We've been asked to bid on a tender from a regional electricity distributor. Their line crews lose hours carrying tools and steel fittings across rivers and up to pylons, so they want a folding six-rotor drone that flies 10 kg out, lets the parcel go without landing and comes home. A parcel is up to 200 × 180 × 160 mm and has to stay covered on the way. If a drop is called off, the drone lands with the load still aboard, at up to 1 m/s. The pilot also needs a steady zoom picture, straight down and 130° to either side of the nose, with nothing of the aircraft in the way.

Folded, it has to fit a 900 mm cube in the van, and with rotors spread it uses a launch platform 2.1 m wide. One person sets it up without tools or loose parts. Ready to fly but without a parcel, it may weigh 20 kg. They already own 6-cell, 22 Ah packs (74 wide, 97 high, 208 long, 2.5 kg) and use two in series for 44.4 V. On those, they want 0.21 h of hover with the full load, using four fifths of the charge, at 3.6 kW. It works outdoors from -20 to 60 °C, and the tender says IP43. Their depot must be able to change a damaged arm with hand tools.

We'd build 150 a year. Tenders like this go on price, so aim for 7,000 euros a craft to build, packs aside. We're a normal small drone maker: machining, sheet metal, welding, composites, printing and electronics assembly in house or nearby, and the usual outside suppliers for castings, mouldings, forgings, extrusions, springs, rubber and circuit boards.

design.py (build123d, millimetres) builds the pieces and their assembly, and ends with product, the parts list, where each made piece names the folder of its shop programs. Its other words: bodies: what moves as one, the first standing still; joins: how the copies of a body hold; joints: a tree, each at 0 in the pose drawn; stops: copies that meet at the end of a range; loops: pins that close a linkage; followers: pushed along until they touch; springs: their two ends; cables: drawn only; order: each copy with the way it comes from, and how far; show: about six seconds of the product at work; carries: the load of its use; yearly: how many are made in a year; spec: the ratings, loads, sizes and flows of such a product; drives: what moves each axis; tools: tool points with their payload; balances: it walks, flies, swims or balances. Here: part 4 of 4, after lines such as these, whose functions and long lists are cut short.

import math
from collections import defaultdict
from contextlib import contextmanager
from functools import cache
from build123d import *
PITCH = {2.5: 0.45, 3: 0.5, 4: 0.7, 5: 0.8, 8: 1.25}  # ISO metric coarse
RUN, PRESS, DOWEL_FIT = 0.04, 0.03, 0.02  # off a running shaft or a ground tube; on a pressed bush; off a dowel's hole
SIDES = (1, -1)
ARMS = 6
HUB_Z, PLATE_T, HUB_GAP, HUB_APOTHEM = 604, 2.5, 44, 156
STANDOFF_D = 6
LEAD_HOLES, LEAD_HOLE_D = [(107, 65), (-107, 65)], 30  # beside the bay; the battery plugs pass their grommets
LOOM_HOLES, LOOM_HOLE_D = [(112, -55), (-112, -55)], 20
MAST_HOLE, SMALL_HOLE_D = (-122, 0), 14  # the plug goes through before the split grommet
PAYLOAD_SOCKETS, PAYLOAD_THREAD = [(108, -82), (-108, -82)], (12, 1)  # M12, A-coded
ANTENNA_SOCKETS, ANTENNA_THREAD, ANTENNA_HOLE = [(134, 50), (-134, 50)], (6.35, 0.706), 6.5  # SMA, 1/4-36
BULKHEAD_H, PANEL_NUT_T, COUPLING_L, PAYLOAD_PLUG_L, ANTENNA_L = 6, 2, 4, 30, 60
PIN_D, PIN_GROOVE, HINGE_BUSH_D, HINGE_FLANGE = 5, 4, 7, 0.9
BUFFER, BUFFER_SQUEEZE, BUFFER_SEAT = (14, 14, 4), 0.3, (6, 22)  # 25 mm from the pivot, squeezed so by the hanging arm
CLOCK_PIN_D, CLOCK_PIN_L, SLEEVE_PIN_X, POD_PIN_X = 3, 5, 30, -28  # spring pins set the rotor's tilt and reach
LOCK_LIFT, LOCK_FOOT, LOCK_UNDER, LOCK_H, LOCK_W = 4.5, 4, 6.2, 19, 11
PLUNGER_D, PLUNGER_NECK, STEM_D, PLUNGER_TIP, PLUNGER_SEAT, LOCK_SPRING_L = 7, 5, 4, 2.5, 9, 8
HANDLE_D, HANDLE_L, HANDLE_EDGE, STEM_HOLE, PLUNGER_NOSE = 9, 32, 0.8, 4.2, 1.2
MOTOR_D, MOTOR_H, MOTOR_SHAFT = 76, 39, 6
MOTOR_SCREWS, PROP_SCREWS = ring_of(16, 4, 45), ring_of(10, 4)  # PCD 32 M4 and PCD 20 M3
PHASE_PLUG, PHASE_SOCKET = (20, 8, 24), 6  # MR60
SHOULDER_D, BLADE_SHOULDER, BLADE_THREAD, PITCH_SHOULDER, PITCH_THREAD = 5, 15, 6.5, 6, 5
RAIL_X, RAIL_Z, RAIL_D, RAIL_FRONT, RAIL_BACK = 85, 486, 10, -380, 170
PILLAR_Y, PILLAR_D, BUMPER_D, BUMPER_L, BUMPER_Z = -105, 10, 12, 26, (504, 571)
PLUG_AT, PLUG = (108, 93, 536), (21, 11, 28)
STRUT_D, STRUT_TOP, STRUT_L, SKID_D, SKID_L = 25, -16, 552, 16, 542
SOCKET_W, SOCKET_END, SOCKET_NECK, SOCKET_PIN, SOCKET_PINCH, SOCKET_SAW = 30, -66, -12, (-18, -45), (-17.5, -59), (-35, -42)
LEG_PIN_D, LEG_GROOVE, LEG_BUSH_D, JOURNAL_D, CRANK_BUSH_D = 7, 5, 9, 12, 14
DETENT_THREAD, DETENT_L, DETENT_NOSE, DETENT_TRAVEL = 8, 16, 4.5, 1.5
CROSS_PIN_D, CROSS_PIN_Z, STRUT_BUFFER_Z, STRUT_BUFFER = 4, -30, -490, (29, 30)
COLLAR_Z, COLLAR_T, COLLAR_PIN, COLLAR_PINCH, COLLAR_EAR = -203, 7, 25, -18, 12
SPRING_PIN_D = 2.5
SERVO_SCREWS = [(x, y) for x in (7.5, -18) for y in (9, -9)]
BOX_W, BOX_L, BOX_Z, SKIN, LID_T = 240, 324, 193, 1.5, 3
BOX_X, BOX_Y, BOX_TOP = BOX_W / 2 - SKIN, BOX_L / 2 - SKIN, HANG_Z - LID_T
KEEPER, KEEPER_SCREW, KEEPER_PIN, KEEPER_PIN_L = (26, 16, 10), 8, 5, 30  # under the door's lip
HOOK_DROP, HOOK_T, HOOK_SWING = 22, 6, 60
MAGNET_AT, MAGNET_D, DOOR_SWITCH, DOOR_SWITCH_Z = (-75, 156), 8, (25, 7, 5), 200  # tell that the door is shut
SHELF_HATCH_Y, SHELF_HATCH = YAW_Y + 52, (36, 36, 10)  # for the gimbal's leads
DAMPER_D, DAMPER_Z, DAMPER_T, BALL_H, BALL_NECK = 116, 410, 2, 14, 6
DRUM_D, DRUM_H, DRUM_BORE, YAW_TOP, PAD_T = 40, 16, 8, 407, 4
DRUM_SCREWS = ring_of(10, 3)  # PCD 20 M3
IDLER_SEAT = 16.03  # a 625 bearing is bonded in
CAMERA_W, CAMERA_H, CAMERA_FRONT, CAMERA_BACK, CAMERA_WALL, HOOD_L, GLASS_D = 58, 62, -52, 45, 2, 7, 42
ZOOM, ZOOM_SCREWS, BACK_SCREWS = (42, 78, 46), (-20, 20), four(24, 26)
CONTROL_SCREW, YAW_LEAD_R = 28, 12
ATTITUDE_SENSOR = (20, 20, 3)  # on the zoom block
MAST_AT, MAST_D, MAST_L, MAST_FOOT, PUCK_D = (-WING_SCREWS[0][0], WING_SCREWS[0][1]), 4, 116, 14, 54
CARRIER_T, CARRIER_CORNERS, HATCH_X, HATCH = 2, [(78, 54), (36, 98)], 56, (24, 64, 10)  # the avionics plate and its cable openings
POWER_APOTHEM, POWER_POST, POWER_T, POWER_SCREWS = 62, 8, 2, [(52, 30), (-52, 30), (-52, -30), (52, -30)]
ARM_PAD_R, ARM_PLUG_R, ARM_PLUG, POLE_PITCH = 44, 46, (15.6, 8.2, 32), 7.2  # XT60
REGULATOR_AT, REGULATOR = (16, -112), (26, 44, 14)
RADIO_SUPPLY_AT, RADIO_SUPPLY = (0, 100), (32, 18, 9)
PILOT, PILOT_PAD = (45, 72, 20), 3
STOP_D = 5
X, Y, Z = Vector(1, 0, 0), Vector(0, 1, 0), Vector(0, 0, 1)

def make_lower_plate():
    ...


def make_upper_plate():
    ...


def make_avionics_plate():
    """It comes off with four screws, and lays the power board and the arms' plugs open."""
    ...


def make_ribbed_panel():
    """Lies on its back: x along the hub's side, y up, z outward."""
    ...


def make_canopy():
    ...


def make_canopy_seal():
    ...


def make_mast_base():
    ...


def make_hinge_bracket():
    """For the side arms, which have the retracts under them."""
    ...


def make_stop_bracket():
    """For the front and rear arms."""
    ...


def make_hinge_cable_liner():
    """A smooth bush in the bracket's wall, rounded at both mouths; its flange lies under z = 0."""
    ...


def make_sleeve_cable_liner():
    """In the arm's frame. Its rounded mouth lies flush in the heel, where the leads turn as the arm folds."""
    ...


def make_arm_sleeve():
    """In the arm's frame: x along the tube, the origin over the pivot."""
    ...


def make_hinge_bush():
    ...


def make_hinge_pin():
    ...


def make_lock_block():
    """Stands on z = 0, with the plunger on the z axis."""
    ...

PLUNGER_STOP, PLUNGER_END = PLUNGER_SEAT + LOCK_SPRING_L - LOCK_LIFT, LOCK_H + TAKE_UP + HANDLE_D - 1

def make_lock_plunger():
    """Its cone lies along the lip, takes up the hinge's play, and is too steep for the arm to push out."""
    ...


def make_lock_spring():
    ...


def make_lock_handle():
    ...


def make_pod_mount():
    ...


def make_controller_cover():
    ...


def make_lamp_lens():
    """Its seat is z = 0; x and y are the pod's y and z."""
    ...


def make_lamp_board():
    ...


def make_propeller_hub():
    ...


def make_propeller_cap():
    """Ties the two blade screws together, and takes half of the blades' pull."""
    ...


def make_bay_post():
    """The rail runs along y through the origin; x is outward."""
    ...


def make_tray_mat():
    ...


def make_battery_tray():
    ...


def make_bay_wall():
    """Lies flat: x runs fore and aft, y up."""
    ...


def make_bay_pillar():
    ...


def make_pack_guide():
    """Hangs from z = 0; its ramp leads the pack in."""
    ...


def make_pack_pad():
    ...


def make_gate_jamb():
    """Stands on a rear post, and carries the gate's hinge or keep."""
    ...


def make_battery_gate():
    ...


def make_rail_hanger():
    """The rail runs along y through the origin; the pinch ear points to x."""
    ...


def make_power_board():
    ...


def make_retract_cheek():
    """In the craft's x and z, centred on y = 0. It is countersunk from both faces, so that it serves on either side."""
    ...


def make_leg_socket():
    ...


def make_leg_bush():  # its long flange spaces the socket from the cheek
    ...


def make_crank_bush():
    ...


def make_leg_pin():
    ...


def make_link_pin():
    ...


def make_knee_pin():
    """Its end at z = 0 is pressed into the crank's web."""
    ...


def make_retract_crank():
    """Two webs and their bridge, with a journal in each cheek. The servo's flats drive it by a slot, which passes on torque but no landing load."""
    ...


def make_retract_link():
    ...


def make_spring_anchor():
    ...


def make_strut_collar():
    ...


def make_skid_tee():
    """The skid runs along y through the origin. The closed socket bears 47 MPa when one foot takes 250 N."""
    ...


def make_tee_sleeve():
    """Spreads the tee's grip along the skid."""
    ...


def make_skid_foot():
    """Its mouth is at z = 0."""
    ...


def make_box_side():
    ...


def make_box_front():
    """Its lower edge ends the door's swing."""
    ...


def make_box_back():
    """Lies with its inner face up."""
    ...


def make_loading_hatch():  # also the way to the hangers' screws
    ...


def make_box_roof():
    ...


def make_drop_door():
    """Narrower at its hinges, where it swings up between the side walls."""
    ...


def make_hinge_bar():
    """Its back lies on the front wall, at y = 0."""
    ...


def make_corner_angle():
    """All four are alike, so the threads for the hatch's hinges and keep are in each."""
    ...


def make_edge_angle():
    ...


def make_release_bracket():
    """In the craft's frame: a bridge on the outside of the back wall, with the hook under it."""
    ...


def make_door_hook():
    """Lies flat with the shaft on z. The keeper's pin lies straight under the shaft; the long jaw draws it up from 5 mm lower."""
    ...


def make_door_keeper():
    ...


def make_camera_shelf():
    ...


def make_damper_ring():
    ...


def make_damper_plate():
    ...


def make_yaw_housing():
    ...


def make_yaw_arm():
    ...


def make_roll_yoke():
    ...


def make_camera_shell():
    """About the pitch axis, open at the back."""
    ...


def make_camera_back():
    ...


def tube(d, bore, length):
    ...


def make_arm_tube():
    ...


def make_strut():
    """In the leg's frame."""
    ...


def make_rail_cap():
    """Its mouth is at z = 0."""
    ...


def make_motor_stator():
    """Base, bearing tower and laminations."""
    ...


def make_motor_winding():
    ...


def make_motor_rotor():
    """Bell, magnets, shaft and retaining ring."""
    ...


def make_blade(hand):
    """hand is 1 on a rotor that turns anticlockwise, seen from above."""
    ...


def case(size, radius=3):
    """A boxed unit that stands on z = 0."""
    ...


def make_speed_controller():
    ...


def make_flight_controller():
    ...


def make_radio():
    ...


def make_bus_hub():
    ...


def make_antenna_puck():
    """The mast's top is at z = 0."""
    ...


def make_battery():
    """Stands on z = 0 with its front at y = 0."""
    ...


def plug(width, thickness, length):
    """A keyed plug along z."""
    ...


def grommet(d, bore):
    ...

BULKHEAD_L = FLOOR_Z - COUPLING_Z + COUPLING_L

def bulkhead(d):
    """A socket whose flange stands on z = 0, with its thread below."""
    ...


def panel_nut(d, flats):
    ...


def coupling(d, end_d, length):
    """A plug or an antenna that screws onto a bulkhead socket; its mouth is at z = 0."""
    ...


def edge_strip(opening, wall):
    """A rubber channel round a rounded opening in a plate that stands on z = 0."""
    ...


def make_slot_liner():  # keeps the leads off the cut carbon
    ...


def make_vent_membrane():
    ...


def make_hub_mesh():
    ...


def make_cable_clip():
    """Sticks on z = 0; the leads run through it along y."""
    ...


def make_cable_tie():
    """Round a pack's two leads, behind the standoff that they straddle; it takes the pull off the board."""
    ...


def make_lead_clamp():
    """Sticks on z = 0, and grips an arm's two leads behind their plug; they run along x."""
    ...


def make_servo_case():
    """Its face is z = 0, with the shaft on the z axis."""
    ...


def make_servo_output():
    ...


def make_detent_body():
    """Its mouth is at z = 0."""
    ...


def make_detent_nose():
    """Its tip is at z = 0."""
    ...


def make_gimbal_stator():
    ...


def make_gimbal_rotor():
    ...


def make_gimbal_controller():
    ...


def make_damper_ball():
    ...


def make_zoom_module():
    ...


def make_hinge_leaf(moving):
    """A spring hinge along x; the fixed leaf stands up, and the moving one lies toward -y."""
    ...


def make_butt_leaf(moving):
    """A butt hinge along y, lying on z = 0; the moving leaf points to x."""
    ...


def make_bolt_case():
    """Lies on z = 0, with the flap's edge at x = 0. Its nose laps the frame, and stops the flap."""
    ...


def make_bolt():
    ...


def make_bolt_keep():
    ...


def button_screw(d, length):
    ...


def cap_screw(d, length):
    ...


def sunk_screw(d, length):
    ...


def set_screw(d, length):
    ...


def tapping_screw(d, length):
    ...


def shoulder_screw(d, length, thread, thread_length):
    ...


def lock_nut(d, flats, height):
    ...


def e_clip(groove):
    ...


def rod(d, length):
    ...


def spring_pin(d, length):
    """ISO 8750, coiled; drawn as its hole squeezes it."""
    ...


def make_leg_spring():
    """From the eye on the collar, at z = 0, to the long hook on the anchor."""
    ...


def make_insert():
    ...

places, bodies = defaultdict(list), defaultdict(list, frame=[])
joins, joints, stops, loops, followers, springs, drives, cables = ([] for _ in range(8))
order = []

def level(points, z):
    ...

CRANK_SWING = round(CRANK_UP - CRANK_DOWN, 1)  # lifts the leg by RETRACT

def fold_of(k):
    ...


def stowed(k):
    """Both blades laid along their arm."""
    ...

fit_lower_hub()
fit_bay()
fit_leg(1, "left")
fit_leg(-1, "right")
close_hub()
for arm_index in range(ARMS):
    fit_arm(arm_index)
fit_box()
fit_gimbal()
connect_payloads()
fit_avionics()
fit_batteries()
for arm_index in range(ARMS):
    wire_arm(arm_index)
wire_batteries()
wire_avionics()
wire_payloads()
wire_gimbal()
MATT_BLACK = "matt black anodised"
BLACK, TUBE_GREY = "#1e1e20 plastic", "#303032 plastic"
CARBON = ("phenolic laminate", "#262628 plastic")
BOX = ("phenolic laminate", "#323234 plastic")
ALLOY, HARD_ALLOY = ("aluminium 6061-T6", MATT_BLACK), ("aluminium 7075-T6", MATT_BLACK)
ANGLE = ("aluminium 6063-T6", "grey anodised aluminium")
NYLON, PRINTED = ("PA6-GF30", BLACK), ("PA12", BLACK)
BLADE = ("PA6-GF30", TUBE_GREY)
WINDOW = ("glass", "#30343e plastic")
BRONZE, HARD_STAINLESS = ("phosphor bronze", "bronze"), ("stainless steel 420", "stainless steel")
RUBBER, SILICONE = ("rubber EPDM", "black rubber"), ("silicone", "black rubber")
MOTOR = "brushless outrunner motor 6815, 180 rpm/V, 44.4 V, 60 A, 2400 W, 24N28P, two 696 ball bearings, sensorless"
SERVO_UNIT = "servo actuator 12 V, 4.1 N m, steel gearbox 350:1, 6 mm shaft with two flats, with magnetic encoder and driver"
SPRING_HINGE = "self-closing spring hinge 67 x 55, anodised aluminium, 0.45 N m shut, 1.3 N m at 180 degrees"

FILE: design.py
BUTT_HINGE = "butt hinge 30 x 30 x 1.5, stainless"
SPRING_BOLT = "spring-loaded bolt latch, 6 mm bolt, 8 mm throw, 6 N"
DETENT = "spring plunger M8 x 16 with round nose and locking patch, 36 to 62 N, stainless"
GIMBAL_MOTOR = "brushless gimbal motor 40 x 16, 12 V, hollow shaft, two ball bearings, magnetic encoder, stop pin for 310 degrees"


def made(folder, material, finish, **more):
    return {"folder": folder, "material": material, "finish": finish, **more}


def unit(name, grams, material, finish, **more):
    return {"bought": name, "grams": grams, "material": material, "finish": finish, **more}


def tapped(d, mouths, way, depth):
    return [{"male": False, "d": d, "pitch": PITCH[d], "from": list(at), "to": list(Vector(at) + way * depth)} for at in mouths]


def threaded(d, start, end):
    return [{"male": True, "d": d, "pitch": PITCH[d], "from": [0, 0, start], "to": [0, 0, end]}]


def stainless(name):
    return {"bought": name, "finish": "stainless steel"}


def patched(screw):
    """A nylon patch locks it against the rotors' shaking, and cracks no plastic."""
    return stainless(f"{screw} with locking patch")


def standoff(length, finish):
    return unit(f"round standoff M3 x {length}, tapped through, anodised aluminium", round(0.057 * length, 1), "aluminium", finish, threads=tapped(3, [(0, 0, 0)], Z, length))


def shoulder(d, length, size, thread_length, grams):
    threads = threaded(size, -length, -length - thread_length)
    return unit(f"low-head shoulder screw {d} x {length}, M{size} x {thread_length}, hardened, with thread lock", grams, "stainless steel", "stainless steel", threads=threads)


def fine_thread(thread, male, end):
    return [{"male": male, "d": thread[0], "pitch": thread[1], "from": [0, 0, 0], "to": [0, 0, end]}]


def spun(degrees):
    return {f"rotor {k + 1}": degrees for k in range(ARMS)}


def gear(degrees):
    return {"left retract": degrees, "right retract": degrees}


if __name__ == "__main__":
    assembly = Compound(children=[
        *[place * make_lower_plate() for place in places["Lower hub plate"]],  # Lower hub plate
        *[place * make_upper_plate() for place in places["Upper hub plate"]],  # Upper hub plate
        *[place * make_avionics_plate() for place in places["Avionics plate"]],  # Avionics plate
        *[place * make_ribbed_panel() for place in places["Ribbed panel"]],  # Ribbed panel
        *[place * make_canopy() for place in places["Canopy"]],  # Canopy
        *[place * make_canopy_seal() for place in places["Canopy seal"]],  # Canopy seal
        *[place * make_mast_base() for place in places["Mast base"]],  # Mast base
        *[place * make_hinge_bracket() for place in places["Hinge bracket"]],  # Hinge bracket
        *[place * make_stop_bracket() for place in places["Stop bracket"]],  # Stop bracket
        *[place * make_hinge_bush() for place in places["Hinge bush"]],  # Hinge bush
        *[place * make_hinge_pin() for place in places["Hinge pin"]],  # Hinge pin
        *[place * make_arm_sleeve() for place in places["Arm sleeve"]],  # Arm sleeve
        *[place * make_hinge_cable_liner() for place in places["Hinge cable liner"]],  # Hinge cable liner
        *[place * make_sleeve_cable_liner() for place in places["Sleeve cable liner"]],  # Sleeve cable liner
        *[place * make_lock_block() for place in places["Lock block"]],  # Lock block
        *[place * make_lock_plunger() for place in places["Lock plunger"]],  # Lock plunger
        *[place * make_lock_spring() for place in places["Lock spring"]],  # Lock spring
        *[place * make_lock_handle() for place in places["Lock handle"]],  # Lock handle
        *[place * make_pod_mount() for place in places["Pod mount"]],  # Pod mount
        *[place * make_controller_cover() for place in places["Controller cover"]],  # Controller cover
        *[place * make_lamp_lens() for place in places["Lamp lens"]],  # Lamp lens
        *[place * make_lamp_board() for place in places["Lamp board"]],  # Lamp board
        *[place * make_propeller_hub() for place in places["Propeller hub"]],  # Propeller hub
        *[place * make_propeller_cap() for place in places["Propeller cap"]],  # Propeller cap
        *[place * make_bay_post() for place in places["Bay post"]],  # Bay post
        *[place * make_battery_tray() for place in places["Battery tray"]],  # Battery tray
        *[place * make_tray_mat() for place in places["Tray mat"]],  # Tray mat
        *[place * make_bay_wall() for place in places["Bay wall"]],  # Bay wall
        *[place * make_bay_pillar() for place in places["Bay pillar"]],  # Bay pillar
        *[place * make_pack_guide() for place in places["Pack guide"]],  # Pack guide
        *[place * make_gate_jamb() for place in places["Gate jamb"]],  # Gate jamb
        *[place * make_battery_gate() for place in places["Battery gate"]],  # Battery gate
        *[place * make_rail_hanger() for place in places["Rail hanger"]],  # Rail hanger
        *[place * make_power_board() for place in places["Power board"]],  # Power board
        *[place * make_retract_cheek() for place in places["Retract cheek"]],  # Retract cheek
        *[place * make_leg_socket() for place in places["Leg socket"]],  # Leg socket
        *[place * make_leg_bush() for place in places["Leg bush"]],  # Leg bush
        *[place * make_crank_bush() for place in places["Crank bush"]],  # Crank bush
        *[place * make_leg_pin() for place in places["Leg pin"]],  # Leg pin
        *[place * make_link_pin() for place in places["Link pin"]],  # Link pin
        *[place * make_knee_pin() for place in places["Knee pin"]],  # Knee pin
        *[place * make_retract_crank() for place in places["Retract crank"]],  # Retract crank
        *[place * make_retract_link() for place in places["Retract link"]],  # Retract link
        *[place * make_spring_anchor() for place in places["Spring anchor"]],  # Spring anchor
        *[place * make_strut_collar() for place in places["Strut collar"]],  # Strut collar
        *[place * make_skid_tee() for place in places["Skid tee"]],  # Skid tee
        *[place * make_tee_sleeve() for place in places["Tee sleeve"]],  # Tee sleeve
        *[place * make_skid_foot() for place in places["Skid foot"]],  # Skid foot
        *[place * make_box_side() for place in places["Box side"]],  # Box side
        *[place * make_box_front() for place in places["Box front"]],  # Box front
        *[place * make_box_back() for place in places["Box back"]],  # Box back
        *[place * make_loading_hatch() for place in places["Loading hatch"]],  # Loading hatch
        *[place * make_box_roof() for place in places["Box roof"]],  # Box roof
        *[place * make_drop_door() for place in places["Drop door"]],  # Drop door
        *[place * make_hinge_bar() for place in places["Hinge bar"]],  # Hinge bar
        *[place * make_corner_angle() for place in places["Corner angle"]],  # Corner angle
        *[place * make_edge_angle() for place in places["Edge angle"]],  # Edge angle
        *[place * make_release_bracket() for place in places["Release bracket"]],  # Release bracket
        *[place * make_door_hook() for place in places["Door hook"]],  # Door hook
        *[place * make_door_keeper() for place in places["Door keeper"]],  # Door keeper
        *[place * make_camera_shelf() for place in places["Camera shelf"]],  # Camera shelf
        *[place * make_damper_ring() for place in places["Damper ring"]],  # Damper ring
        *[place * make_damper_plate() for place in places["Damper plate"]],  # Damper plate
        *[place * make_yaw_housing() for place in places["Yaw housing"]],  # Yaw housing
        *[place * make_yaw_arm() for place in places["Yaw arm"]],  # Yaw arm
        *[place * make_roll_yoke() for place in places["Roll yoke"]],  # Roll yoke
        *[place * make_camera_shell() for place in places["Camera shell"]],  # Camera shell
        *[place * make_camera_back() for place in places["Camera back"]],  # Camera back
        *[place * make_arm_tube() for place in places["Arm tube"]],  # Arm tube
        *[place * make_strut() for place in places["Strut"]],  # Strut
        *[place * tube(SKID_D, SKID_D - 3, SKID_L) for place in places["Skid"]],  # Skid
        *[place * tube(RAIL_D - RUN, RAIL_D - 3, RAIL_BACK - RAIL_FRONT) for place in places["Rail"]],  # Rail
        *[place * make_rail_cap() for place in places["Rail cap"]],  # Rail cap
        *[place * tube(MAST_D, MAST_D - 2, MAST_L) for place in places["Mast"]],  # Mast
        *[place * make_motor_stator() for place in places["Motor stator"]],  # Motor stator
        *[place * make_motor_winding() for place in places["Motor winding"]],  # Motor winding
        *[place * make_motor_rotor() for place in places["Motor rotor"]],  # Motor rotor
        *[place * tube(15, 8.94, 5) for place in places["Motor bearing outer ring"]],  # Motor bearing outer ring
        *[place * tube(8.9, MOTOR_SHAFT, 5) for place in places["Motor bearing inner ring"]],  # Motor bearing inner ring
        *[place * make_speed_controller() for place in places["Speed controller"]],  # Speed controller
        *[place * make_blade(1) for place in places["Propeller blade CCW"]],  # Propeller blade CCW
        *[place * make_blade(-1) for place in places["Propeller blade CW"]],  # Propeller blade CW
        *[place * make_battery() for place in places["Battery"]],  # Battery
        *[place * plug(*PLUG) for place in places["Battery plug"]],  # Battery plug
        *[place * plug(*ARM_PLUG) for place in places["Arm plug"]],  # Arm plug
        *[place * plug(*PHASE_PLUG) for place in places["Phase plug"]],  # Phase plug
        *[place * bulkhead(PAYLOAD_THREAD[0]) for place in places["Payload socket"]],  # Payload socket
        *[place * panel_nut(PAYLOAD_THREAD[0], 14) for place in places["Payload socket nut"]],  # Payload socket nut
        *[place * coupling(PAYLOAD_THREAD[0], 10, PAYLOAD_PLUG_L) for place in places["Payload plug"]],  # Payload plug
        *[place * bulkhead(ANTENNA_THREAD[0]) for place in places["Antenna socket"]],  # Antenna socket
        *[place * panel_nut(ANTENNA_THREAD[0], 8) for place in places["Antenna socket nut"]],  # Antenna socket nut
        *[place * coupling(ANTENNA_THREAD[0], 6, ANTENNA_L) for place in places["Radio antenna"]],  # Radio antenna
        *[place * case(REGULATOR) for place in places["Regulator 12 V"]],  # Regulator 12 V
        *[place * case(REGULATOR) for place in places["Regulator 5 V"]],  # Regulator 5 V
        *[place * case(RADIO_SUPPLY) for place in places["Radio regulator"]],  # Radio regulator
        *[place * make_flight_controller() for place in places["Flight controller"]],  # Flight controller
        *[place * case((*PILOT[:2], PILOT_PAD)) for place in places["Damping pad"]],  # Damping pad
        *[place * make_radio() for place in places["Radio"]],  # Radio
        *[place * make_bus_hub() for place in places["Bus hub"]],  # Bus hub
        *[place * make_antenna_puck() for place in places["Antenna puck"]],  # Antenna puck
        *[place * make_servo_case() for place in places["Servo case"]],  # Servo case
        *[place * make_servo_output() for place in places["Servo output"]],  # Servo output
        *[place * make_leg_spring() for place in places["Leg spring"]],  # Leg spring
        *[place * make_detent_body() for place in places["Detent body"]],  # Detent body
        *[place * make_detent_nose() for place in places["Detent nose"]],  # Detent nose
        *[place * make_hinge_leaf(False) for place in places["Door hinge fixed leaf"]],  # Door hinge fixed leaf
        *[place * make_hinge_leaf(True) for place in places["Door hinge moving leaf"]],  # Door hinge moving leaf
        *[place * make_butt_leaf(False) for place in places["Butt hinge fixed leaf"]],  # Butt hinge fixed leaf
        *[place * make_butt_leaf(True) for place in places["Butt hinge moving leaf"]],  # Butt hinge moving leaf
        *[place * make_bolt_case() for place in places["Spring bolt case"]],  # Spring bolt case
        *[place * make_bolt() for place in places["Spring bolt"]],  # Spring bolt
        *[place * make_bolt_keep() for place in places["Bolt keep"]],  # Bolt keep
        *[place * case(DOOR_SWITCH, 1) for place in places["Door switch"]],  # Door switch
        *[place * rod(MAGNET_D, LID_T) for place in places["Door magnet"]],  # Door magnet
        *[place * make_gimbal_stator() for place in places["Gimbal motor stator"]],  # Gimbal motor stator
        *[place * make_gimbal_rotor() for place in places["Gimbal motor rotor"]],  # Gimbal motor rotor
        *[place * make_gimbal_controller() for place in places["Gimbal controller"]],  # Gimbal controller
        *[place * make_damper_ball() for place in places["Damper ball"]],  # Damper ball
        *[place * make_zoom_module() for place in places["Zoom camera module"]],  # Zoom camera module
        *[place * case(ATTITUDE_SENSOR, 1) for place in places["Attitude sensor"]],  # Attitude sensor
        *[place * rod(GLASS_D, 1.5) for place in places["Camera window"]],  # Camera window
        *[place * tube(16, 8.54, 5) for place in places["Pitch bearing outer ring"]],  # Pitch bearing outer ring
        *[place * tube(8.5, SHOULDER_D, 5) for place in places["Pitch bearing inner ring"]],  # Pitch bearing inner ring
        *[place * rod(IDLER_SEAT + 0.05, 5) for place in places["Blanking plug"]],  # Blanking plug
        *[place * grommet(SMALL_HOLE_D, 3) for place in places["Small grommet"]],  # Small grommet
        *[place * grommet(LOOM_HOLE_D, LOOM_HOLE_D - 4) for place in places["Grommet"]],  # Grommet
        *[place * grommet(LEAD_HOLE_D, LEAD_HOLE_D - 4) for place in places["Large grommet"]],  # Large grommet
        *[place * edge_strip(HATCH, CARRIER_T) for place in places["Hatch edge strip"]],  # Hatch edge strip
        *[place * edge_strip(SHELF_HATCH, LID_T) for place in places["Shelf edge strip"]],  # Shelf edge strip
        *[place * make_slot_liner() for place in places["Slot liner"]],  # Slot liner
        *[place * tube(BUMPER_D, PILLAR_D - 0.5, BUMPER_L) for place in places["Pillar sleeve"]],  # Pillar sleeve
        *[place * tube(STRUT_BUFFER[0], STRUT_D - 0.5, STRUT_BUFFER[1]) for place in places["Strut buffer"]],  # Strut buffer
        *[place * case(BUFFER, 1) for place in places["Fold buffer"]],  # Fold buffer
        *[place * make_pack_pad() for place in places["Pack pad"]],  # Pack pad
        *[place * make_vent_membrane() for place in places["Vent membrane"]],  # Vent membrane
        *[place * make_hub_mesh() for place in places["Hub mesh"]],  # Hub mesh
        *[place * make_cable_clip() for place in places["Cable clip"]],  # Cable clip
        *[place * make_cable_tie() for place in places["Cable tie"]],  # Cable tie
        *[place * make_lead_clamp() for place in places["Lead clamp"]],  # Lead clamp
        *[place * tube(STANDOFF_D, 3, HUB_GAP) for place in places["Hub standoff"]],  # Hub standoff
        *[place * tube(STANDOFF_D, 3, POWER_POST) for place in places["Board post"]],  # Board post
        *[place * tube(STANDOFF_D, 3, BOX_TOP - DAMPER_Z - DAMPER_T) for place in places["Gimbal standoff"]],  # Gimbal standoff
        *[place * tube(STANDOFF_D, 3, 35) for place in places["Spare gimbal standoff"]],  # Spare gimbal standoff
        *[place * button_screw(3, 5) for place in places["Wall screw"]],  # Wall screw
        *[place * button_screw(3, 6) for place in places["Short screw"]],  # Short screw
        *[place * button_screw(3, 8) for place in places["Frame screw"]],  # Frame screw
        *[place * button_screw(3, 10) for place in places["Medium screw"]],  # Medium screw
        *[place * button_screw(3, 12) for place in places["Long screw"]],  # Long screw
        *[place * button_screw(3, 25) for place in places["Jamb screw"]],  # Jamb screw
        *[place * button_screw(4, 35) for place in places["Tee screw"]],  # Tee screw
        *[place * button_screw(3, 25) for place in places["Yaw screw"]],  # Yaw screw
        *[place * button_screw(4, 8) for place in places["Motor screw"]],  # Motor screw
        *[place * button_screw(4, 10) for place in places["Hanger screw"]],  # Hanger screw
        *[place * sunk_screw(5, 16) for place in places["Hinge screw"]],  # Hinge screw
        *[place * sunk_screw(5, 10) for place in places["Short hinge screw"]],  # Short hinge screw
        *[place * cap_screw(3, 12) for place in places["Pinch screw"]],  # Pinch screw
        *[place * cap_screw(3, 16) for place in places["Post pinch screw"]],  # Post pinch screw
        *[place * cap_screw(2.5, 8) for place in places["Lens screw"]],  # Lens screw
        *[place * sunk_screw(3, 10) for place in places["Flush screw"]],  # Flush screw
        *[place * sunk_screw(3, 12) for place in places["Countersunk screw"]],  # Countersunk screw
        *[place * set_screw(3, 5) for place in places["Set screw"]],  # Set screw
        *[place * set_screw(3, 16) for place in places["Mast stud"]],  # Mast stud
        *[place * tapping_screw(2.2, 9.5) for place in places["Cover screw"]],  # Cover screw
        *[place * tapping_screw(2.9, 8) for place in places["Guide screw"]],  # Guide screw
        *[place * shoulder_screw(SHOULDER_D, BLADE_SHOULDER, 4, BLADE_THREAD) for place in places["Blade shoulder screw"]],  # Blade shoulder screw
        *[place * shoulder_screw(SHOULDER_D, PITCH_SHOULDER, 4, PITCH_THREAD) for place in places["Pitch shoulder screw"]],  # Pitch shoulder screw
        *[place * lock_nut(3, 5.5, 4) for place in places["Lock nut"]],  # Lock nut
        *[place * lock_nut(4, 7, 5) for place in places["Large lock nut"]],  # Large lock nut
        *[place * lock_nut(5, 8, 6.2) for place in places["Hinge nut"]],  # Hinge nut
        *[place * make_insert() for place in places["Pitch insert"]],  # Pitch insert
        *[place * tube(10, 5.3, 1) for place in places["Blade washer"]],  # Blade washer
        *[place * tube(10, 5.3, 0.5) for place in places["Blade wave washer"]],  # Blade wave washer
        *[place * e_clip(PIN_GROOVE) for place in places["Hinge pin clip"]],  # Hinge pin clip
        *[place * e_clip(LEG_GROOVE) for place in places["Leg pin clip"]],  # Leg pin clip
        *[place * rod(STOP_D, 14) for place in places["Crank stop pin"]],  # Crank stop pin
        *[place * rod(SPRING_PIN_D, COLLAR_EAR) for place in places["Collar pin"]],  # Collar pin
        *[place * rod(KEEPER_PIN, KEEPER_PIN_L) for place in places["Keeper pin"]],  # Keeper pin
        *[place * spring_pin(CLOCK_PIN_D, CLOCK_PIN_L) for place in places["Tube spring pin"]],  # Tube spring pin
        *[place * spring_pin(CROSS_PIN_D, SOCKET_W) for place in places["Strut spring pin"]],  # Strut spring pin
    ])

product = {
    "name": "Folding hexacopter payload transport drone",
    "yearly": 150,
    "pieces": {
        "Lower hub plate": made("lower_plate", *CARBON),
        "Upper hub plate": made("upper_plate", *CARBON),
        "Avionics plate": made("avionics_plate", *CARBON),
        "Ribbed panel": made("ribbed_panel", *NYLON),
        "Canopy": made("canopy", "ASA", "#c8262c plastic"),
        "Canopy seal": made("canopy_seal", "foam", "black foam"),
        "Mast base": made("mast_base", *ALLOY),
        "Hinge bracket": made("hinge_bracket", *HARD_ALLOY),
        "Stop bracket": made("stop_bracket", *HARD_ALLOY),
        "Hinge bush": made("hinge_bush", *BRONZE),
        "Hinge pin": made("hinge_pin", *HARD_STAINLESS),
        "Arm sleeve": made("arm_sleeve", *HARD_ALLOY),
        "Hinge cable liner": made("hinge_cable_liner", *PRINTED),
        "Sleeve cable liner": made("sleeve_cable_liner", *PRINTED),
        "Lock block": made("lock_block", *ALLOY),
        "Lock plunger": made("lock_plunger", *HARD_STAINLESS, threads=threaded(STEM_D, PLUNGER_END, LOCK_H)),
        "Lock spring": made("lock_spring", "stainless steel 304", "stainless steel"),
        "Lock handle": made("lock_handle", *ALLOY, threads=tapped(STEM_D, [(-HANDLE_D / 2, 0, 0)], X, HANDLE_D)),
        "Pod mount": made("pod_mount", *ALLOY),
        "Controller cover": made("controller_cover", *NYLON),
        "Lamp lens": made("lamp_lens", "PC", "clear"),
        "Lamp board": made("lamp_board", "FR4", BLACK),
        "Propeller hub": made("propeller_hub", *HARD_ALLOY),
        "Propeller cap": made("propeller_cap", *HARD_ALLOY),
        "Bay post": made("bay_post", *ALLOY),
        "Battery tray": made("battery_tray", *CARBON),
        "Tray mat": made("tray_mat", *RUBBER),
        "Bay wall": made("bay_wall", *CARBON),
        "Bay pillar": made("bay_pillar", *ALLOY),
        "Pack guide": made("pack_guide", *PRINTED),
        "Gate jamb": made("gate_jamb", *PRINTED),
        "Battery gate": made("battery_gate", *CARBON),
        "Rail hanger": made("rail_hanger", *ALLOY),
        "Power board": made("power_board", "FR4", "#1c6b38 plastic"),
        "Retract cheek": made("retract_cheek", *ALLOY),
        "Leg socket": made("leg_socket", *HARD_ALLOY),
        "Leg bush": made("leg_bush", *BRONZE),
        "Crank bush": made("crank_bush", *BRONZE),
        "Leg pin": made("leg_pin", *HARD_STAINLESS),
        "Link pin": made("link_pin", *HARD_STAINLESS),
        "Knee pin": made("knee_pin", *HARD_STAINLESS),
        "Retract crank": made("retract_crank", *HARD_ALLOY),
        "Retract link": made("retract_link", *HARD_ALLOY),
        "Spring anchor": made("spring_anchor", *ALLOY),
        "Strut collar": made("strut_collar", *ALLOY),
        "Skid tee": made("skid_tee", *ALLOY),
        "Tee sleeve": made("tee_sleeve", *ALLOY),
        "Skid foot": made("skid_foot", *RUBBER),
        "Box side": made("box_side", *BOX),
        "Box front": made("box_front", *BOX),
        "Box back": made("box_back", *BOX),
        "Loading hatch": made("loading_hatch", *BOX),
        "Box roof": made("box_roof", *BOX),
        "Drop door": made("drop_door", "carbon fibre", BOX[1]),
        "Hinge bar": made("hinge_bar", *ALLOY),
        "Corner angle": made("corner_angle", *ANGLE),
        "Edge angle": made("edge_angle", *ANGLE),
        "Release bracket": made("release_bracket", *PRINTED),
        "Door hook": made("door_hook", *HARD_ALLOY),
        "Door keeper": made("door_keeper", *ALLOY),
        "Camera shelf": made("camera_shelf", *CARBON),
        "Damper ring": made("damper_ring", *CARBON),
        "Damper plate": made("damper_plate", *CARBON),
        "Yaw housing": made("yaw_housing", *PRINTED),
        "Yaw arm": made("yaw_arm", *PRINTED),
        "Roll yoke": made("roll_yoke", *PRINTED),
        "Camera shell": made("camera_shell", *PRINTED),
        "Camera back": made("camera_back", *PRINTED),
        "Arm tube": unit("roll-wrapped carbon fibre tube 30 x 28 x 510, ground, slotted and drilled to order", 69, "carbon fibre", TUBE_GREY),
        "Strut": unit("roll-wrapped carbon fibre tube 25 x 23 x 552, ground and drilled to order", 64, "carbon fibre", TUBE_GREY),
        "Skid": unit("roll-wrapped carbon fibre tube 16 x 13 x 542", 57, "carbon fibre", TUBE_GREY),
        "Rail": unit("roll-wrapped carbon fibre tube 10 x 7 x 550, ground to h10", 34, "carbon fibre", TUBE_GREY),
        "Rail cap": unit("round end cap for 10 mm tube, 15 long", 1, "PVC", BLACK),
        "Mast": unit("carbon fibre tube 4 x 2 x 116", 2, "carbon fibre", BLACK),
        "Motor stator": unit(MOTOR, 150, "aluminium", BLACK, threads=tapped(4, level(MOTOR_SCREWS, 0), Z, 6)),
        "Motor winding": unit(MOTOR, 70, "copper", "copper"),
        "Motor rotor": unit(MOTOR, 127, "aluminium", BLACK, threads=tapped(3, level(PROP_SCREWS, MOTOR_H), -Z, 7)),
        "Motor bearing outer ring": unit(MOTOR, 3, "bearing steel", "steel"),
        "Motor bearing inner ring": unit(MOTOR, 1, "bearing steel", "steel"),
        "Speed controller": unit("potted brushless speed controller 12S 60 A, 80 A peak, reversible, with MR60 socket and 12 V lamp outlet", 55, "aluminium", "aluminium"),
        "Propeller blade CCW": unit("folding propeller blade 24 x 8 in, anticlockwise, carbon-filled nylon", 34, *BLADE),
        "Propeller blade CW": unit("folding propeller blade 24 x 8 in, clockwise, carbon-filled nylon", 34, *BLADE),
        "Battery": unit("lithium polymer battery 6S 22.2 V 22 Ah 25C with protection board and thermistor", 2500, "ABS", "#38383a plastic"),
        "Battery plug": unit("anti-spark plug pair, keyed, 150 A, 300 A peak", 22, "PA6", "#e0a820 plastic"),
        "Arm plug": unit("XT60 plug in its board socket, keyed, 60 A", 7, "PA6", "#e0a820 plastic"),
        "Phase plug": unit("MR60 three-pole plug, keyed, 60 A", 4, "PA6", "#e0a820 plastic"),
        "Payload socket": unit("M12 panel socket, 8 poles, A-coded", 5, "PA6", BLACK, threads=fine_thread(PAYLOAD_THREAD, True, -BULKHEAD_L)),
        "Payload socket nut": unit("panel nut M12 x 1", 1, "brass", "blackened steel", threads=fine_thread(PAYLOAD_THREAD, False, PANEL_NUT_T)),
        "Payload plug": unit("M12 cable plug, 8 poles, A-coded", 7, "PA6", BLACK, threads=fine_thread(PAYLOAD_THREAD, False, COUPLING_L + 0.5)),
        "Antenna socket": unit("SMA bulkhead socket on RG178 coaxial lead", 3, "brass", "brass", threads=fine_thread(ANTENNA_THREAD, True, -BULKHEAD_L)),
        "Antenna socket nut": unit("SMA panel nut 1/4-36", 0.4, "brass", "blackened steel", threads=fine_thread(ANTENNA_THREAD, False, PANEL_NUT_T)),
        "Radio antenna": unit("stub dipole antenna 2.4 GHz, 60 long, SMA", 6, "ASA", BLACK, threads=fine_thread(ANTENNA_THREAD, False, COUPLING_L + 0.5)),
        "Regulator 12 V": unit("potted step-down regulator 60 V to 12 V 15 A", 40, "aluminium", "aluminium"),
        "Regulator 5 V": unit("potted step-down regulator 60 V to 5 V 5 A", 28, "aluminium", "aluminium"),
        "Radio regulator": unit("potted step-down regulator 60 V to 12 V 2 A", 10, "aluminium", "aluminium"),
        "Flight controller": unit("flight controller 5 V 3 W with two separate supply inputs, gyros, accelerometers and barometer", 70, "aluminium", "#55585c paint"),
        "Damping pad": unit("self-adhesive damping pad 45 x 72 x 3", 2, "foam", "grey foam"),
        "Radio": unit("control and video radio 12 V 8 W with fan and two antenna ports", 60, "aluminium", BLACK),
        "Bus hub": unit("CAN bus and servo hub 12 V 15 A with a 4 A electronic fuse on each outlet", 25, "ABS", BLACK),
        "Antenna puck": unit("satellite receiver 5 V with compass and arming switch", 32, "ASA", "#d4d4d4 plastic"),
        "Servo case": unit(SERVO_UNIT, 76, "aluminium", BLACK, threads=tapped(3, level(SERVO_SCREWS, 0), -Z, 9)),
        "Servo output": unit(SERVO_UNIT, 6, "stainless steel", "stainless steel"),
        "Leg spring": unit("tension spring, wire 0.8, 7 across, 55 coils, one long hook, free length 178", 5, "stainless steel 304", "stainless steel"),
        "Detent body": unit(DETENT, 3.5, "stainless steel", "blackened steel", threads=threaded(DETENT_THREAD, 0, DETENT_L)),
        "Detent nose": unit(DETENT, 0.8, "stainless steel 420", "stainless steel"),
        "Door hinge fixed leaf": unit(SPRING_HINGE, 36, "aluminium", "aluminium"),
        "Door hinge moving leaf": unit(SPRING_HINGE, 30, "aluminium", "aluminium"),
        "Butt hinge fixed leaf": unit(BUTT_HINGE, 7, "stainless steel", "blackened steel"),
        "Butt hinge moving leaf": unit(BUTT_HINGE, 6, "stainless steel", "blackened steel"),
        "Spring bolt case": unit(SPRING_BOLT, 11, "aluminium", MATT_BLACK),
        "Spring bolt": unit(SPRING_BOLT, 11, "stainless steel", "stainless steel"),
        "Bolt keep": unit("keep for a 6 mm bolt, holes at 20", 2.5, "aluminium", MATT_BLACK),
        "Door switch": unit("self-adhesive sealed reed switch 25 x 7 x 5", 1.5, "ABS", BLACK),
        "Door magnet": {"bought": "MAGNET 8x3"},
        "Gimbal motor stator": unit(GIMBAL_MOTOR, 32, "aluminium", BLACK, threads=tapped(3, level(DRUM_SCREWS, 0), Z, 6)),
        "Gimbal motor rotor": unit(GIMBAL_MOTOR, 22, "aluminium", BLACK, threads=tapped(3, level(DRUM_SCREWS, DRUM_H), -Z, 6)),
        "Gimbal controller": unit("three-axis gimbal controller 12 V 5 W with motor drivers, sensor input and video port", 36, "aluminium", BLACK,
                                  threads=tapped(3, [(s * CONTROL_SCREW, 0, 0) for s in SIDES], Z, 6)),
        "Damper ball": unit("gimbal damper ball 14 mm, 100 g rating", 1.5, "silicone", "black rubber"),
        "Zoom camera module": unit("18x zoom camera block 12 V 3 W", 150, "aluminium", "#30344a plastic", threads=tapped(3, [(0, y, -ZOOM[2] / 2) for y in ZOOM_SCREWS], Z, 6)),
        "Attitude sensor": unit("inertial sensor module 20 x 20 for the gimbal controller, with gyros and accelerometers", 2, "FR4", "#1c6b38 plastic"),
        "Camera window": unit("coated glass disc 42 x 1.5", 5, *WINDOW),
        "Pitch bearing outer ring": {"bought": "BEARING 625"},
        "Pitch bearing inner ring": {"bought": "BEARING 625"},
        "Blanking plug": unit("blanking plug 16 mm", 0.8, "TPE", BLACK),
        "Small grommet": unit("split rubber grommet for a 14 mm hole, 3 bore", 0.9, *RUBBER),
        "Grommet": unit("rubber grommet for a 20 mm hole", 1, *RUBBER),
        "Large grommet": unit("rubber grommet for a 30 mm hole", 1.6, *RUBBER),
        "Hatch edge strip": unit("rubber edge grommet strip for 2 mm plate, 160 long", 1.3, *RUBBER),
        "Shelf edge strip": unit("rubber edge grommet strip for 3 mm plate, 127 long", 1.2, *RUBBER),
        "Slot liner": unit("silicone sleeving 22 x 20, 8 long", 0.6, *SILICONE),
        "Pillar sleeve": unit("silicone sleeving 9.5 bore, 1 wall, 26 long", 1, "silicone", "#55585c rubber"),
        "Strut buffer": unit("rubber sleeve 24.5 bore, 2 wall, 30 long", 6, "rubber EPDM", "#303032 rubber"),
        "Fold buffer": unit("rubber buffer pad 14 x 14 x 4, 90 Shore A", 0.9, *RUBBER),
        "Pack pad": unit("self-adhesive foam pad with slip film, 50 x 30 x 4", 0.7, "foam", "black foam"),
        "Vent membrane": unit("self-adhesive water-repellent vent mesh 48 x 39", 0.3, "fabric", "black fabric"),
        "Hub mesh": unit("self-adhesive polyester mesh 88 x 122, 0.5 mm openings", 1.5, "fabric", "black fabric"),
        "Cable clip": unit("self-adhesive cable clip for 9 x 4", 0.3, "PA6", BLACK),
        "Cable tie": unit("cable tie 4.8 wide", 0.4, "PA6", BLACK, flexible=True),
        "Lead clamp": unit("self-adhesive stand-off cable clamp for two 4 mm leads, releasable", 0.7, "PA6", BLACK),
        "Hub standoff": standoff(HUB_GAP, "#a01820 paint"),
        "Board post": standoff(POWER_POST, BLACK),
        "Gimbal standoff": standoff(BOX_TOP - DAMPER_Z - DAMPER_T, BLACK),
        "Spare gimbal standoff": standoff(35, BLACK),
        "Wall screw": patched("ISO7380 M3x5"),
        "Short screw": patched("ISO7380 M3x6"),
        "Frame screw": patched("ISO7380 M3x8"),
        "Medium screw": patched("ISO7380 M3x10"),
        "Long screw": patched("ISO7380 M3x12"),
        "Jamb screw": patched("ISO7380 M3x25"),
        "Tee screw": stainless("ISO7380 M4x35"),
        "Yaw screw": patched("ISO7380 M3x25"),
        "Motor screw": patched("ISO7380 M4x8"),
        "Hanger screw": patched("ISO7380 M4x10"),
        "Hinge screw": stainless("ISO10642 M5x16"),
        "Short hinge screw": patched("ISO10642 M5x10"),
        "Pinch screw": patched("ISO4762 M3x12"),
        "Post pinch screw": patched("ISO4762 M3x16"),
        "Lens screw": patched("ISO4762 M2.5x8"),
        "Flush screw": patched("ISO10642 M3x10"),
        "Countersunk screw": patched("ISO10642 M3x12"),
        "Set screw": patched("ISO4026 M3x5"),
        "Mast stud": patched("ISO4026 M3x16"),
        "Cover screw": stainless("TAPPING 2.2x9.5"),
        "Guide screw": stainless("TAPPING 2.9x8"),

        "Blade shoulder screw": shoulder(SHOULDER_D, BLADE_SHOULDER, 4, BLADE_THREAD, 3.7),
        "Pitch shoulder screw": shoulder(SHOULDER_D, PITCH_SHOULDER, 4, PITCH_THREAD, 2.3),
        "Lock nut": stainless("ISO10511 M3"),
        "Large lock nut": stainless("ISO10511 M4"),
        "Hinge nut": stainless("ISO7040 M5"),
        "Pitch insert": {"bought": "INSERT M4x6"},
        "Blade washer": {"bought": "NYLON M5"},
        "Blade wave washer": unit("wave spring washer 10 x 5.3, free height 1.6, 70 N at 0.7", 0.1, "stainless spring steel 301", "stainless steel"),
        "Hinge pin clip": stainless("DIN6799 4"),
        "Leg pin clip": stainless("DIN6799 5"),
        "Crank stop pin": stainless("ISO2338 5x14"),
        "Collar pin": stainless("ISO2338 2.5x12"),
        "Keeper pin": stainless("ISO2338 5x30"),
        "Tube spring pin": unit("coiled spring pin 3 x 5, 3.25 free", 0.2, "stainless spring steel 301", "blackened steel"),
        "Strut spring pin": unit("coiled spring pin 4 x 30, 4.3 free", 1.9, "stainless spring steel 301", "blackened steel"),
    },
    "bodies": bodies,
    "joins": joins,
    "joints": joints,
    "stops": stops,
    "loops": loops,
    "followers": followers,
    "springs": springs,
    "drives": drives,
    # Rails
    #   12 V, 15 A: step-down regulator behind fuse F1 (7 A), by 16 AWG to the bus hub, which fuses each outlet at 4 A; 10.6 A if all stall at once.
    #   5 V, 5 A: step-down regulator behind fuse F2 (2 A), to the flight controller and the antenna puck.
    #   5 V, 5 A, second: step-down regulator behind fuse F4 (2 A), back to the power board and on to the flight controller's other input.
    #   12 V, 2 A: step-down regulator behind fuse F3 (1 A), to the radio alone.
    # Loads (a signal lead holds its cores and their ground in one sheath)
    #   Six rotor motors, 48 A at peak: three phase wires plug into the 60 A speed controller, in which the way of turning is set. It has two
    #     12 AWG leads from an XT60 on the board, each behind its own 70 A fuse (F11 to F16), and its throttle lead from the socket beside it.
    #     They are sensorless and have no brakes.
    #   Six lamp boards, 60 mA: two wires from the speed controller's 12 V outlet.
    #   Two retract servos and the door servo, 2.5 A at stall, encoder and driver inside: three cores each from the bus hub.
    #     The door servo's, and the two of the door switch, go through the right payload plug.
    #   Three gimbal motors, 0.8 A, with encoders: a phase lead and an encoder lead each from the gimbal controller, which has three cores
    #     from the bus hub and a video lead to the radio, through the left payload plug. The camera has a supply lead and a video lead
    #     from that controller; the attitude sensor on it, which closes the stabilising loop, a supply lead and a data lead.
    #   Two antennas under the hub: a coaxial lead each from the radio.
    #   Gyros and barometer: inside the flight controller, whose nine-core lead to the power board carries six throttles, the pack voltage and the second 5 V.
    #   Satellite receiver, compass and arming switch: the mast's lead. No rotor starts until that switch is pressed.
    #   Stop switch: on the remote. It cuts all six throttles through the radio and the flight controller.
    #   The fan is part of the radio.
    "cables": cables,
    "order": order,
    "balances": True,
    "tools": [{"on": "Box roof-1", "at": [0, 0, BOX_TOP], "payload_kg": 10}],
    "carries": [{"on": ["Drop door-1"], "newtons": 98}],
    "show": [
        {"move": {**spun(720), **gear(CRANK_SWING), "gimbal yaw": 80, "gimbal roll": 20}, "seconds": 1.5, "steady": True},
        {"move": {**spun(1080), "gimbal yaw": 0, "gimbal roll": 0, "gimbal pitch": -85, "door hook": HOOK_SWING}, "seconds": 0.8, "steady": True},
        {"move": {**spun(1440), "drop door": 90}, "seconds": 0.7, "steady": True},
        {"move": {**spun(2160), **gear(0), "drop door": 0, "gimbal pitch": 0}, "seconds": 1.4, "steady": True},
        {"move": {"door hook": 0, **{name: value for k in range(ARMS) for name, value in {**stowed(k), f"arm lock {k + 1}": LOCK_LIFT}.items()}}, "seconds": 0.7},
        {"move": {f"arm fold {k + 1}": fold_of(k) for k in range(ARMS)}, "seconds": 1.3},
    ],
    # Watts, hours and rpm are for a hover with 10 kg in the box, on four fifths of the charge.
    # The IP number is that of the canopy over the avionics; the bay is open, and the hub round its leads, with varnished boards and cased packs
    "spec": {"grams": 15200, "volts": 44.4, "watts": 3600, "run_hours": 0.21, "ip": 43, "celsius": [-20, 60], "use": "outdoor", "rpm": 4050},
}
